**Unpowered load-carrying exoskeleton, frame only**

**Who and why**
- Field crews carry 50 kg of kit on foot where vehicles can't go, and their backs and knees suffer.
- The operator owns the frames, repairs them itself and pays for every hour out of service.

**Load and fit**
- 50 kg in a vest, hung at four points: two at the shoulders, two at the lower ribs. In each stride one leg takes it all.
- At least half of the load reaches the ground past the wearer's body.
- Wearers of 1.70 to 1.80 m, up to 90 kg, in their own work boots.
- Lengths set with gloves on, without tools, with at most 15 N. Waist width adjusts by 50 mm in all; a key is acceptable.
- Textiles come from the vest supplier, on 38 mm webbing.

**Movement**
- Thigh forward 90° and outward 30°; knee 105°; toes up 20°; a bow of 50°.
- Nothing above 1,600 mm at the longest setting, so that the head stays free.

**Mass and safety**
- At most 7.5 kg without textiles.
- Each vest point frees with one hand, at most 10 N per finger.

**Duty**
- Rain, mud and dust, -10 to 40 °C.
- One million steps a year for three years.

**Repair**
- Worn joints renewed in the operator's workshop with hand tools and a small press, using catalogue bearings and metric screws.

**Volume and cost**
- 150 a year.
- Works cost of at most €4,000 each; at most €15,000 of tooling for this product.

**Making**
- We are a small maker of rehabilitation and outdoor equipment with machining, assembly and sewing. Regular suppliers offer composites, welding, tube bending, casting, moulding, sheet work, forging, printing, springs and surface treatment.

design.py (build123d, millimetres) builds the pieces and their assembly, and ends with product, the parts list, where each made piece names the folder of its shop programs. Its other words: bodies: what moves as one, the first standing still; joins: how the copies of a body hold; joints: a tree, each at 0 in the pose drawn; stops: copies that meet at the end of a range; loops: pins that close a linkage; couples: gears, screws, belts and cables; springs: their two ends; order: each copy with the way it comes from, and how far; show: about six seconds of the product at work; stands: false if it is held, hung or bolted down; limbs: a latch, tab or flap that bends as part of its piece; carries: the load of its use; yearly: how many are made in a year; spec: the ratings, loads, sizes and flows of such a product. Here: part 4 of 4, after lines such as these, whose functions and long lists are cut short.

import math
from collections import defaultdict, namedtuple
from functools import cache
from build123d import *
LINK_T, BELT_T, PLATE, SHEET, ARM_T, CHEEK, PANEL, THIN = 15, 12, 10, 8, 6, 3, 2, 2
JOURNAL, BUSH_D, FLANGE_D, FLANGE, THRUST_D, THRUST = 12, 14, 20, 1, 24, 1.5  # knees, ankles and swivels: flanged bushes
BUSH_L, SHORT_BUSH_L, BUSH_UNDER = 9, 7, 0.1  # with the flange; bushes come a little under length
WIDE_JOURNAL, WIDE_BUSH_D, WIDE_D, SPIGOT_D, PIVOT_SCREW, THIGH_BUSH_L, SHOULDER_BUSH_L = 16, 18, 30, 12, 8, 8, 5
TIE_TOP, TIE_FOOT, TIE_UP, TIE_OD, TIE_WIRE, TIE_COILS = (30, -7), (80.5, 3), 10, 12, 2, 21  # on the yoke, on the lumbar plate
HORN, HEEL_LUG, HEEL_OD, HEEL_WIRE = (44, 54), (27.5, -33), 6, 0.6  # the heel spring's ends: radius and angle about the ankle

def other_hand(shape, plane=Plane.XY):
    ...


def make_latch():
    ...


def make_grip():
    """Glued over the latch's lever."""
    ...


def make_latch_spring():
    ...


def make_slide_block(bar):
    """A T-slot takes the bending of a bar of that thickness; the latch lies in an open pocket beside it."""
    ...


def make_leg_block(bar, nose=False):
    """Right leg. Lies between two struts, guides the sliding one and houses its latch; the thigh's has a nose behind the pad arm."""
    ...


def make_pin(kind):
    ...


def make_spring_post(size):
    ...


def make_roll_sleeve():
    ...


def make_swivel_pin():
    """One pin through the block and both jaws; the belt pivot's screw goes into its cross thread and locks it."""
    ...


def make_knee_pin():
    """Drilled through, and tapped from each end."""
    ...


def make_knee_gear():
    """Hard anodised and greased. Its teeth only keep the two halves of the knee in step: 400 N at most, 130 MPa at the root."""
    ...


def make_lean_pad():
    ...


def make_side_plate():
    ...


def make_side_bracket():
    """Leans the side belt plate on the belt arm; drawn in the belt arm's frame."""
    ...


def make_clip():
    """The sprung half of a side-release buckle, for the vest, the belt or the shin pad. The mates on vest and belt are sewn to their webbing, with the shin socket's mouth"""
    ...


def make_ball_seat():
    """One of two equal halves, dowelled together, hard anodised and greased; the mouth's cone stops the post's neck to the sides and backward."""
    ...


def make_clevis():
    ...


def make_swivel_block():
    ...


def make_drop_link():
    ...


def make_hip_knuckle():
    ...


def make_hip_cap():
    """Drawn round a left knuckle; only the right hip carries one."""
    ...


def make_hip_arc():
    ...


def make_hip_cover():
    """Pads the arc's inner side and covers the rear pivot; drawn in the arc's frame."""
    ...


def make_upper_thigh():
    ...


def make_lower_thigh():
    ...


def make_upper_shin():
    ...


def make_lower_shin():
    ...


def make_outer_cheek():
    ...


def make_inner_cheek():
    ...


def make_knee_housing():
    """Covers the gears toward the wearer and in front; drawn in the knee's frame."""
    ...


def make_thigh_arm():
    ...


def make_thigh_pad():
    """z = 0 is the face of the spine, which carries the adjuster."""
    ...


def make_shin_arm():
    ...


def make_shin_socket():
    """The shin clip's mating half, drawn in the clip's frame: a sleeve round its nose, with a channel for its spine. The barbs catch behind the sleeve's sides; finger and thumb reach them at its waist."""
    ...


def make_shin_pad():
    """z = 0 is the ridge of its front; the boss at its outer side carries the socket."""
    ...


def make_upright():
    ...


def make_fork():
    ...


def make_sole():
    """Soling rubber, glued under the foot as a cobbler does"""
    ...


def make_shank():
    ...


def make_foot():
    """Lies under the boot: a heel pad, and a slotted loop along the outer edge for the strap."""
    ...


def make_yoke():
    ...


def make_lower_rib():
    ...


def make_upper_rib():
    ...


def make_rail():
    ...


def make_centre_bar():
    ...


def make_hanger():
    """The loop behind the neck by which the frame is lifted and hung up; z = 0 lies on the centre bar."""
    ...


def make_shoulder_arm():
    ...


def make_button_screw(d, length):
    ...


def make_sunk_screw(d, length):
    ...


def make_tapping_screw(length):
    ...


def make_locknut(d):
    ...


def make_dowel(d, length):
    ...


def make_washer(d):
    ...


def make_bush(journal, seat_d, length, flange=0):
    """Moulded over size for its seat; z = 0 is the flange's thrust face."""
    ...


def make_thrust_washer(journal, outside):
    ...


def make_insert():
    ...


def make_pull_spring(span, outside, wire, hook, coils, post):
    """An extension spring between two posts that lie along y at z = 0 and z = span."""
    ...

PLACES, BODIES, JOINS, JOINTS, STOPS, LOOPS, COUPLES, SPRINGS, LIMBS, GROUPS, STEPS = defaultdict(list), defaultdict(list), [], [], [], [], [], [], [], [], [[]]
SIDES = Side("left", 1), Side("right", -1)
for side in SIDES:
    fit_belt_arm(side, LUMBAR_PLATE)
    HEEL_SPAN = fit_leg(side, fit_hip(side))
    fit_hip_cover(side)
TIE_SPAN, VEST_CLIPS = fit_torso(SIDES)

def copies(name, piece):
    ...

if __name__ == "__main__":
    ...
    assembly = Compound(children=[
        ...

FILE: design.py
        *copies("Side bracket right", other_hand(make_side_bracket())),  # Side bracket right
        *copies("Side plate", make_side_plate()),  # Side plate
        *copies("Clip", make_clip()),  # Clip
        *copies("Clevis", make_clevis()),  # Clevis
        *copies("Swivel block", make_swivel_block()),  # Swivel block
        *copies("Drop link left", make_drop_link()),  # Drop link left
        *copies("Drop link right", other_hand(make_drop_link())),  # Drop link right
        *copies("Hip knuckle left", make_hip_knuckle()),  # Hip knuckle left
        *copies("Hip knuckle right", other_hand(make_hip_knuckle(), Plane.XZ)),  # Hip knuckle right
        *copies("Hip cap", other_hand(make_hip_cap())),  # Hip cap
        *copies("Hip arc left", make_hip_arc()),  # Hip arc left
        *copies("Hip arc right", other_hand(make_hip_arc())),  # Hip arc right
        *copies("Hip cover left", make_hip_cover()),  # Hip cover left
        *copies("Hip cover right", other_hand(make_hip_cover())),  # Hip cover right
        *copies("Upper thigh left", make_upper_thigh()),  # Upper thigh left
        *copies("Upper thigh right", other_hand(make_upper_thigh())),  # Upper thigh right
        *copies("Thigh block right", make_leg_block(PLATE, True)),  # Thigh block right
        *copies("Thigh block left", other_hand(make_leg_block(PLATE, True), Plane.XZ)),  # Thigh block left
        *copies("Lower thigh", make_lower_thigh()),  # Lower thigh
        *copies("Thigh arm left", make_thigh_arm()),  # Thigh arm left
        *copies("Thigh arm right", other_hand(make_thigh_arm())),  # Thigh arm right
        *copies("Thigh pad", make_thigh_pad()),  # Thigh pad
        *copies("Knee gear", make_knee_gear()),  # Knee gear
        *copies("Knee pin", make_knee_pin()),  # Knee pin
        *copies("Inner cheek", make_inner_cheek()),  # Inner cheek
        *copies("Outer cheek", make_outer_cheek()),  # Outer cheek
        *copies("Knee housing left", make_knee_housing()),  # Knee housing left
        *copies("Knee housing right", other_hand(make_knee_housing())),  # Knee housing right
        *copies("Upper shin", make_upper_shin()),  # Upper shin
        *copies("Shin block right", make_leg_block(SHEET)),  # Shin block right
        *copies("Shin block left", other_hand(make_leg_block(SHEET), Plane.XZ)),  # Shin block left
        *copies("Lower shin left", make_lower_shin()),  # Lower shin left
        *copies("Lower shin right", other_hand(make_lower_shin())),  # Lower shin right
        *copies("Shin arm left", make_shin_arm()),  # Shin arm left
        *copies("Shin arm right", other_hand(make_shin_arm())),  # Shin arm right
        *copies("Shin clip", make_clip()),  # Shin clip
        *copies("Shin socket", make_shin_socket()),  # Shin socket
        *copies("Shin pad left", make_shin_pad()),  # Shin pad left
        *copies("Shin pad right", other_hand(make_shin_pad())),  # Shin pad right
        *copies("Upright", make_upright()),  # Upright
        *copies("Roll sleeve", make_roll_sleeve()),  # Roll sleeve
        *copies("Fork", make_fork()),  # Fork
        *copies("Shank", make_shank()),  # Shank
        *copies("Sole", make_sole()),  # Sole
        *copies("Foot left", make_foot()),  # Foot left
        *copies("Foot right", other_hand(make_foot(), Plane.XZ)),  # Foot right
        *copies("Ball seat", make_ball_seat()),  # Ball seat
        *copies("Lean pad", make_lean_pad()),  # Lean pad
        *copies("Yoke", make_yoke()),  # Yoke
        *copies("Lower rib left", make_lower_rib()),  # Lower rib left
        *copies("Lower rib right", other_hand(make_lower_rib())),  # Lower rib right
        *copies("Upper rib left", make_upper_rib()),  # Upper rib left
        *copies("Upper rib right", other_hand(make_upper_rib())),  # Upper rib right
        *copies("Rail left", make_rail()),  # Rail left
        *copies("Rail right", other_hand(make_rail())),  # Rail right
        *copies("Centre bar", make_centre_bar()),  # Centre bar
        *copies("Hanger", make_hanger()),  # Hanger
        *copies("Shoulder arm left", make_shoulder_arm()),  # Shoulder arm left
        *copies("Shoulder arm right", other_hand(make_shoulder_arm())),  # Shoulder arm right
        *copies("Slide block A", make_slide_block(SHEET)),  # Slide block A
        *copies("Light block A", make_slide_block(ARM_T)),  # Light block A
        *copies("Slide block B", other_hand(make_slide_block(SHEET), Plane.XZ)),  # Slide block B
        *copies("Light block B", other_hand(make_slide_block(ARM_T), Plane.XZ)),  # Light block B
        *copies("Latch", make_latch()),  # Latch
        *copies("Light latch", make_latch()),  # Light latch
        *copies("Torso grip", make_grip()),  # Torso grip
        *copies("Leg grip", make_grip()),  # Leg grip
        *copies("Latch spring", make_latch_spring()),  # Latch spring
        *copies("Pivot pin", make_pin("Pivot pin")),  # Pivot pin
        *copies("Short pivot pin", make_pin("Short pivot pin")),  # Short pivot pin
        *copies("Guide pin", make_pin("Guide pin")),  # Guide pin
        *copies("Latch pin", make_pin("Latch pin")),  # Latch pin
        *copies("Hip pin", make_pin("Hip pin")),  # Hip pin
        *copies("Ankle pin", make_pin("Ankle pin")),  # Ankle pin
        *copies("Swivel pin", make_swivel_pin()),  # Swivel pin
        *copies("Bush", make_bush(JOURNAL, BUSH_D, BUSH_L, FLANGE)),  # Bush
        *copies("Short bush", make_bush(JOURNAL, BUSH_D, SHORT_BUSH_L, FLANGE)),  # Short bush
        *copies("Knee bush", make_bush(JOURNAL, BUSH_D, BUSH_L, FLANGE)),  # Knee bush
        *copies("Thigh bush", make_bush(WIDE_JOURNAL, WIDE_BUSH_D, THIGH_BUSH_L)),  # Thigh bush
        *copies("Hip bush", make_bush(WIDE_JOURNAL, WIDE_BUSH_D, PLATE)),  # Hip bush
        *copies("Shoulder bush", make_bush(WIDE_JOURNAL, WIDE_BUSH_D, SHOULDER_BUSH_L)),  # Shoulder bush
        *copies("Thrust washer", make_thrust_washer(JOURNAL, THRUST_D)),  # Thrust washer
        *copies("Wide thrust washer", make_thrust_washer(WIDE_JOURNAL, WIDE_D)),  # Wide thrust washer
        *copies("Short spring post", make_spring_post("Short")),  # Short spring post
        *copies("Middle spring post", make_spring_post("Middle")),  # Middle spring post
        *copies("Thick spring post", make_spring_post("Thick")),  # Thick spring post
        *copies("Centring spring", make_pull_spring(TIE_SPAN, TIE_OD, TIE_WIRE, 7, TIE_COILS, "Thick")),  # Centring spring
        *copies("Heel spring", make_pull_spring(HEEL_SPAN, HEEL_OD, HEEL_WIRE, 6, 28, "Short")),  # Heel spring
        *copies("Insert", make_insert()),  # Insert
        *copies("Button screw M3x16", make_button_screw(3, 16)),  # Button screw M3x16
        *copies("Button screw M3x25", make_button_screw(3, 25)),  # Button screw M3x25
        *copies("Button screw M4x10", make_button_screw(4, 10)),  # Button screw M4x10
        *copies("Button screw M4x12", make_button_screw(4, 12)),  # Button screw M4x12
        *copies("Button screw M4x14", make_button_screw(4, 14)),  # Button screw M4x14
        *copies("Button screw M4x16", make_button_screw(4, 16)),  # Button screw M4x16
        *copies("Button screw M4x20", make_button_screw(4, 20)),  # Button screw M4x20
        *copies("Button screw M5x8", make_button_screw(5, 8)),  # Button screw M5x8
        *copies("Button screw M5x14", make_button_screw(5, 14)),  # Button screw M5x14
        *copies("Button screw M5x35", make_button_screw(5, 35)),  # Button screw M5x35
        *copies("Button screw M5x40", make_button_screw(5, 40)),  # Button screw M5x40
        *copies("Button screw M6x16", make_button_screw(6, 16)),  # Button screw M6x16
        *copies("Button screw M6x18", make_button_screw(6, 18)),  # Button screw M6x18
        *copies("Button screw M6x25", make_button_screw(6, 25)),  # Button screw M6x25
        *copies("Button screw M6x45", make_button_screw(6, 45)),  # Button screw M6x45
        *copies("Button screw M8x10", make_button_screw(8, 10)),  # Button screw M8x10
        *copies("Button screw M8x16", make_button_screw(8, 16)),  # Button screw M8x16
        *copies("Dowel 3x12", make_dowel(3, 12)),  # Dowel 3x12
        *copies("Dowel 4x14", make_dowel(4, 14)),  # Dowel 4x14
        *copies("Dowel 4x16", make_dowel(4, 16)),  # Dowel 4x16
        *copies("Dowel 4x22", make_dowel(4, 22)),  # Dowel 4x22
        *copies("Dowel 5x35", make_dowel(5, 35)),  # Dowel 5x35
        *copies("Dowel 6x12", make_dowel(6, 12)),  # Dowel 6x12
        *copies("Dowel 6x14", make_dowel(6, 14)),  # Dowel 6x14
        *copies("Dowel 6x16", make_dowel(6, 16)),  # Dowel 6x16
        *copies("Dowel 6x18", make_dowel(6, 18)),  # Dowel 6x18
        *copies("Dowel 6x28", make_dowel(6, 28)),  # Dowel 6x28
        *copies("Dowel 8x20", make_dowel(8, 20)),  # Dowel 8x20
        *copies("Dowel 10x20", make_dowel(10, 20)),  # Dowel 10x20
        *copies("Locknut M4", make_locknut(4)),  # Locknut M4
        *copies("Locknut M5", make_locknut(5)),  # Locknut M5
        *copies("Sunk screw M3x8", make_sunk_screw(3, 8)),  # Sunk screw M3x8
        *copies("Sunk screw M3x10", make_sunk_screw(3, 10)),  # Sunk screw M3x10
        *copies("Sunk screw M3x16", make_sunk_screw(3, 16)),  # Sunk screw M3x16
        *copies("Sunk screw M4x10", make_sunk_screw(4, 10)),  # Sunk screw M4x10
        *copies("Sunk screw M4x12", make_sunk_screw(4, 12)),  # Sunk screw M4x12
        *copies("Sunk screw M8x35", make_sunk_screw(8, 35)),  # Sunk screw M8x35
        *copies("Tapping screw 3.5x13", make_tapping_screw(13)),  # Tapping screw 3.5x13
        *copies("Tapping screw 3.5x16", make_tapping_screw(16)),  # Tapping screw 3.5x16
        *copies("Tapping screw 3.5x19", make_tapping_screw(19)),  # Tapping screw 3.5x19
        *copies("Washer M3", make_washer(3)),  # Washer M3
        *copies("Washer M4", make_washer(4)),  # Washer M4
        *copies("Washer M5", make_washer(5)),  # Washer M5
        *copies("Washer M6", make_washer(6)),  # Washer M6
        *copies("Washer M8", make_washer(8)),  # Washer M8
    ])

HARD_ALU, SOFT_ALU, HARD_STEEL, GEAR_STEEL = "aluminium 7075-T6", "aluminium 6061-T6", "wear steel 450 HB", "alloy steel 42CrMo4"
STAINLESS, BRONZE, NYLON, PLATE_PLASTIC, BEARING_PLASTIC, RUBBER = "stainless steel 304", "phosphor bronze", "PA12", "PP", "PA6-GF30", "rubber NR"
PALE, LIGHT, MID, DULL, DARK, BLACK_ALU = (f"{colour} anodised aluminium" for colour in ("#c8c6bc", "#b0b0ae", "#969696", "#7c7c7c", "#626262", "#1c1c1c"))
LIGHT_STEEL = "#b0b0ae paint"
BRIGHT, NICKEL, ZINC = "stainless steel", "nickel", "zinc steel"
BLACK, GREY, GREEN, TAN, BROWN, SLATE = (f"{colour} plastic" for colour in ("#1e1e1e", "#565656", "#33421f", "#c9bb85", "#4a3c35", "#3c4448"))


def both(moves):
    return {s(joint): amount for s in SIDES for joint, amount in moves.items()}


UPRIGHT_POSE = {**both(dict.fromkeys(("shoulder", "hip swivel", "belt pivot", "hip abduction", "hip flexion", "knee", "ankle", "ankle roll"), 0)), "lumbar.tilt": 0, "lumbar.lean": 0, "lumbar.turn": 0}
SQUAT = {**UPRIGHT_POSE, **both({"belt pivot": 14, "hip abduction": 8, "hip flexion": 62, "knee": 48, "ankle": -20, "shoulder": 16}), "lumbar.lean": 12}


def stride(lead, trail):
    return {**UPRIGHT_POSE, lead("hip flexion"): 36, lead("knee"): 14, lead("ankle"): -12, trail("hip flexion"): -12, trail("knee"): 24, trail("ankle"): 14, "lumbar.turn": 8 * lead.sign}


def side_step(s):
    return {**UPRIGHT_POSE, s("hip abduction"): 24, s("hip swivel"): 9, s("ankle roll"): 12, s("shoulder"): 20, "lumbar.tilt": -10 * s.sign}


# The wearer moves every axis: there is no motor, supply, board or cable.
product = {
    "name": "Passive load-carrying exoskeleton",
    "yearly": 150,
    "pieces": {
        # Screws are of class 10.9, and those without a locknut have a locking patch. The dowels are hardened (ISO 8734), in the sizes of ISO 2338
        "Lumbar plate": {"folder": "lumbar_plate", "material": HARD_ALU, "finish": LIGHT},
        "Ball post": {"folder": "ball_post", "material": GEAR_STEEL, "finish": NICKEL},
        "Rear bracket": {"folder": "rear_bracket", "material": NYLON, "finish": GREY},
        "Rear plate": {"folder": "rear_plate", "material": PLATE_PLASTIC, "finish": GREEN},
        "Belt arm": {"folder": "belt_arm", "material": HARD_ALU, "finish": DULL},
        "Side bracket left": {"folder": "side_bracket_left", "material": NYLON, "finish": GREY},
        "Side bracket right": {"folder": "side_bracket_right", "material": NYLON, "finish": GREY},
        "Side plate": {"folder": "side_plate", "material": PLATE_PLASTIC, "finish": GREEN},
        "Clip": {"folder": "clip", "material": NYLON, "finish": TAN},
        "Clevis": {"folder": "clevis", "material": HARD_ALU, "finish": MID},
        "Swivel block": {"folder": "swivel_block", "material": HARD_ALU, "finish": LIGHT},
        "Drop link left": {"folder": "drop_link_left", "material": HARD_ALU, "finish": PALE},
        "Drop link right": {"folder": "drop_link_right", "material": HARD_ALU, "finish": PALE},
        "Hip knuckle left": {"folder": "hip_knuckle_left", "material": HARD_ALU, "finish": BLACK_ALU},
        "Hip knuckle right": {"folder": "hip_knuckle_right", "material": HARD_ALU, "finish": BLACK_ALU},
        "Hip cap": {"folder": "hip_cap", "material": NYLON, "finish": BLACK},
        "Hip arc left": {"folder": "hip_arc_left", "material": HARD_ALU, "finish": PALE},
        "Hip arc right": {"folder": "hip_arc_right", "material": HARD_ALU, "finish": PALE},
        "Hip cover left": {"folder": "hip_cover_left", "material": NYLON, "finish": BLACK},
        "Hip cover right": {"folder": "hip_cover_right", "material": NYLON, "finish": BLACK},
        "Upper thigh left": {"folder": "upper_thigh_left", "material": HARD_ALU, "finish": PALE},
        "Upper thigh right": {"folder": "upper_thigh_right", "material": HARD_ALU, "finish": PALE},
        "Thigh block right": {"folder": "thigh_block_right", "material": NYLON, "finish": BLACK},
        "Thigh block left": {"folder": "thigh_block_left", "material": NYLON, "finish": BLACK},
        "Lower thigh": {"folder": "lower_thigh", "material": HARD_ALU, "finish": PALE},
        "Thigh arm left": {"folder": "thigh_arm_left", "material": HARD_ALU, "finish": PALE},
        "Thigh arm right": {"folder": "thigh_arm_right", "material": HARD_ALU, "finish": PALE},
        "Thigh pad": {"folder": "thigh_pad", "material": NYLON, "finish": GREY},
        "Knee gear": {"folder": "knee_gear", "material": HARD_ALU, "finish": BLACK_ALU},
        "Knee pin": {"folder": "knee_pin", "material": HARD_ALU, "finish": MID},
        "Inner cheek": {"folder": "inner_cheek", "material": HARD_ALU, "finish": BLACK_ALU},
        "Outer cheek": {"folder": "outer_cheek", "material": HARD_ALU, "finish": PALE},
        "Knee housing left": {"folder": "knee_housing_left", "material": NYLON, "finish": BLACK},
        "Knee housing right": {"folder": "knee_housing_right", "material": NYLON, "finish": BLACK},
        "Upper shin": {"folder": "upper_shin", "material": HARD_ALU, "finish": PALE},
        "Shin block right": {"folder": "shin_block_right", "material": NYLON, "finish": BLACK},
        "Shin block left": {"folder": "shin_block_left", "material": NYLON, "finish": BLACK},
        "Lower shin left": {"folder": "lower_shin_left", "material": HARD_ALU, "finish": PALE},
        "Lower shin right": {"folder": "lower_shin_right", "material": HARD_ALU, "finish": PALE},
        "Shin arm left": {"folder": "shin_arm_left", "material": SOFT_ALU, "finish": PALE},
        "Shin arm right": {"folder": "shin_arm_right", "material": SOFT_ALU, "finish": PALE},
        "Shin clip": {"folder": "clip", "material": NYLON, "finish": BROWN},
        "Shin socket": {"folder": "shin_socket", "material": NYLON, "finish": BLACK},
        "Shin pad left": {"folder": "shin_pad_left", "material": NYLON, "finish": GREY},
        "Shin pad right": {"folder": "shin_pad_right", "material": NYLON, "finish": GREY},
        "Upright": {"folder": "upright", "material": HARD_ALU, "finish": LIGHT},
        "Roll sleeve": {"folder": "roll_sleeve", "material": BRONZE, "finish": BRONZE},
        "Fork": {"folder": "fork", "material": HARD_STEEL, "finish": LIGHT_STEEL},
        "Shank": {"folder": "shank", "material": HARD_ALU, "finish": BLACK_ALU},
        "Sole": {"folder": "sole", "material": RUBBER, "finish": "black rubber"},
        "Foot left": {"folder": "foot_left", "material": NYLON, "finish": BLACK},
        "Foot right": {"folder": "foot_right", "material": NYLON, "finish": BLACK},
        "Ball seat": {"folder": "ball_seat", "material": HARD_ALU, "finish": MID},
        "Lean pad": {"folder": "lean_pad", "material": HARD_STEEL, "finish": "blackened steel"},
        "Yoke": {"folder": "yoke", "material": HARD_ALU, "finish": LIGHT},

        "Lower rib left": {"folder": "lower_rib_left", "material": HARD_ALU, "finish": MID},
        "Lower rib right": {"folder": "lower_rib_right", "material": HARD_ALU, "finish": MID},
        "Upper rib left": {"folder": "upper_rib_left", "material": HARD_ALU, "finish": LIGHT},
        "Upper rib right": {"folder": "upper_rib_right", "material": HARD_ALU, "finish": LIGHT},
        "Rail left": {"folder": "rail_left", "material": HARD_ALU, "finish": DARK},
        "Rail right": {"folder": "rail_right", "material": HARD_ALU, "finish": DARK},
        "Centre bar": {"folder": "centre_bar", "material": HARD_ALU, "finish": LIGHT},
        "Hanger": {"folder": "hanger", "material": NYLON, "finish": BLACK},
        "Shoulder arm left": {"folder": "shoulder_arm_left", "material": SOFT_ALU, "finish": PALE},
        "Shoulder arm right": {"folder": "shoulder_arm_right", "material": SOFT_ALU, "finish": PALE},
        "Slide block A": {"folder": "slide_block_a", "material": HARD_ALU, "finish": BLACK_ALU},
        "Slide block B": {"folder": "slide_block_b", "material": HARD_ALU, "finish": BLACK_ALU},
        "Light block A": {"folder": "light_block_a", "material": HARD_ALU, "finish": BLACK_ALU},
        "Light block B": {"folder": "light_block_b", "material": HARD_ALU, "finish": BLACK_ALU},
        "Latch": {"folder": "latch", "material": HARD_STEEL, "finish": "blackened steel"},
        "Light latch": {"folder": "light_latch", "material": HARD_ALU, "finish": BLACK_ALU},
        "Torso grip": {"folder": "grip", "material": NYLON, "finish": BLACK},
        "Leg grip": {"folder": "grip", "material": NYLON, "finish": SLATE},
        "Latch spring": {"folder": "latch_spring", "material": STAINLESS, "finish": BRIGHT},
        "Pivot pin": {"folder": "pivot_pin", "material": GEAR_STEEL, "finish": NICKEL},
        "Short pivot pin": {"folder": "short_pivot_pin", "material": HARD_ALU, "finish": MID},
        "Guide pin": {"folder": "guide_pin", "material": GEAR_STEEL, "finish": NICKEL},
        "Latch pin": {"folder": "latch_pin", "material": GEAR_STEEL, "finish": NICKEL},
        "Hip pin": {"folder": "hip_pin", "material": GEAR_STEEL, "finish": NICKEL},
        "Ankle pin": {"folder": "ankle_pin", "material": HARD_ALU, "finish": MID},
        "Swivel pin": {"folder": "swivel_pin", "material": GEAR_STEEL, "finish": NICKEL},
        "Short spring post": {"folder": "short_spring_post", "material": HARD_ALU, "finish": MID},
        "Middle spring post": {"folder": "middle_spring_post", "material": HARD_ALU, "finish": MID},
        "Thick spring post": {"folder": "thick_spring_post", "material": HARD_ALU, "finish": MID},
        "Bush": {"bought": "polymer plain bearing, flanged, 12 x 14 x 9", "material": BEARING_PLASTIC, "finish": GREY},
        "Short bush": {"bought": "polymer plain bearing, flanged, 12 x 14 x 7", "material": BEARING_PLASTIC, "finish": GREY},
        "Knee bush": {"bought": "high-load polymer plain bearing (150 MPa), flanged, 12 x 14 x 9", "material": BEARING_PLASTIC, "finish": GREY},
        "Thigh bush": {"bought": "polymer plain bearing 16 x 18 x 8", "material": BEARING_PLASTIC, "finish": GREY},
        "Hip bush": {"bought": "polymer plain bearing 16 x 18 x 10", "material": BEARING_PLASTIC, "finish": GREY},
        "Shoulder bush": {"bought": "polymer plain bearing 16 x 18 x 5", "material": BEARING_PLASTIC, "finish": GREY},
        "Thrust washer": {"bought": "polymer thrust washer 12 x 24 x 1.5", "material": BEARING_PLASTIC, "finish": GREY},
        "Wide thrust washer": {"bought": "polymer thrust washer 16 x 30 x 1.5", "material": BEARING_PLASTIC, "finish": GREY},
        "Button screw M3x16": {"bought": "ISO7380 M3x16", "finish": ZINC},
        "Button screw M3x25": {"bought": "ISO7380 M3x25", "finish": ZINC},
        "Button screw M4x10": {"bought": "ISO7380 M4x10", "finish": ZINC},
        "Button screw M4x12": {"bought": "ISO7380 M4x12", "finish": ZINC},
        "Button screw M4x14": {"bought": "ISO7380 M4x14", "finish": ZINC},
        "Button screw M4x16": {"bought": "ISO7380 M4x16", "finish": ZINC},
        "Button screw M4x20": {"bought": "ISO7380 M4x20", "finish": ZINC},
        "Button screw M5x8": {"bought": "ISO7380 M5x8", "finish": ZINC},
        "Button screw M5x14": {"bought": "ISO7380 M5x14", "finish": ZINC},
        "Button screw M5x35": {"bought": "ISO7380 M5x35", "finish": ZINC},
        "Button screw M5x40": {"bought": "ISO7380 M5x40", "finish": ZINC},
        "Button screw M6x16": {"bought": "ISO7380 M6x16", "finish": ZINC},
        "Button screw M6x18": {"bought": "ISO7380 M6x18", "finish": ZINC},
        "Button screw M6x25": {"bought": "ISO7380 M6x25", "finish": ZINC},
        "Button screw M6x45": {"bought": "ISO7380 M6x45", "finish": ZINC},
        "Button screw M8x10": {"bought": "ISO7380 M8x10", "finish": ZINC},
        "Button screw M8x16": {"bought": "ISO7380 M8x16", "finish": ZINC},
        "Dowel 3x12": {"bought": "ISO2338 3x12", "finish": BRIGHT},
        "Dowel 4x14": {"bought": "ISO2338 4x14", "finish": BRIGHT},
        "Dowel 4x16": {"bought": "ISO2338 4x16", "finish": BRIGHT},
        "Dowel 4x22": {"bought": "ISO2338 4x22", "finish": BRIGHT},
        "Dowel 5x35": {"bought": "ISO2338 5x35", "finish": BRIGHT},
        "Dowel 6x12": {"bought": "ISO2338 6x12", "finish": BRIGHT},
        "Dowel 6x14": {"bought": "ISO2338 6x14", "finish": BRIGHT},
        "Dowel 6x16": {"bought": "ISO2338 6x16", "finish": BRIGHT},
        "Dowel 6x18": {"bought": "ISO2338 6x18", "finish": BRIGHT},
        "Dowel 6x28": {"bought": "ISO2338 6x28", "finish": BRIGHT},
        "Dowel 8x20": {"bought": "ISO2338 8x20", "finish": BRIGHT},
        "Dowel 10x20": {"bought": "ISO2338 10x20", "finish": BRIGHT},
        "Locknut M4": {"bought": "ISO10511 M4", "finish": ZINC},
        "Locknut M5": {"bought": "ISO7040 M5", "finish": ZINC},
        "Sunk screw M3x8": {"bought": "ISO10642 M3x8", "finish": ZINC},
        "Sunk screw M3x10": {"bought": "ISO10642 M3x10", "finish": ZINC},
        "Sunk screw M3x16": {"bought": "ISO10642 M3x16", "finish": ZINC},
        "Sunk screw M4x10": {"bought": "ISO10642 M4x10", "finish": ZINC},
        "Sunk screw M4x12": {"bought": "ISO10642 M4x12", "finish": ZINC},
        "Sunk screw M8x35": {"bought": "ISO10642 M8x35", "finish": ZINC},
        "Tapping screw 3.5x13": {"bought": "TAPPING 3.5x13", "finish": BRIGHT},
        "Tapping screw 3.5x16": {"bought": "TAPPING 3.5x16", "finish": BRIGHT},
        "Tapping screw 3.5x19": {"bought": "TAPPING 3.5x19", "finish": BRIGHT},
        "Washer M3": {"bought": "ISO7089 M3", "finish": ZINC},
        "Washer M4": {"bought": "ISO7089 M4", "finish": ZINC},
        "Washer M5": {"bought": "ISO7089 M5", "finish": ZINC},
        "Washer M6": {"bought": "ISO7089 M6", "finish": ZINC},
        "Washer M8": {"bought": "ISO7089 M8", "finish": ZINC},
        "Insert": {"bought": "INSERT M4x6"},
        "Centring spring": {"bought": "extension spring 2 x 12, free length 58, 8.1 N/mm, initial tension 38 N", "material": "spring steel", "finish": "blackened steel", "grams": 18},
        "Heel spring": {"bought": "extension spring 0.6 x 6, free length 30, 0.3 N/mm", "material": "spring steel", "finish": "blackened steel", "grams": 2},
    },
    "bodies": dict(BODIES),
    "joins": JOINS,
    "joints": JOINTS,
    "stops": STOPS,
    "loops": LOOPS,
    "couples": COUPLES,
    "springs": SPRINGS,
    "limbs": LIMBS,
    "order": GROUPS + STEPS[0],
    "stands": False,  # it is worn
    # The rated 50 kg hang in a vest on the four clips. Belt, hips and legs are sized for all of it on one leg, as in each stride.
    "carries": [{"on": VEST_CLIPS, "newtons": 490}],
    "spec": {"grams": 5800, "size": [None, None, 1500]},
    "show": [{"move": move, "seconds": seconds} for move, seconds in ((stride(*SIDES), 1), (stride(*SIDES[::-1]), 1.2), (side_step(SIDES[0]), 1.2), (SQUAT, 1.5), (UPRIGHT_POSE, 1.1))],
}
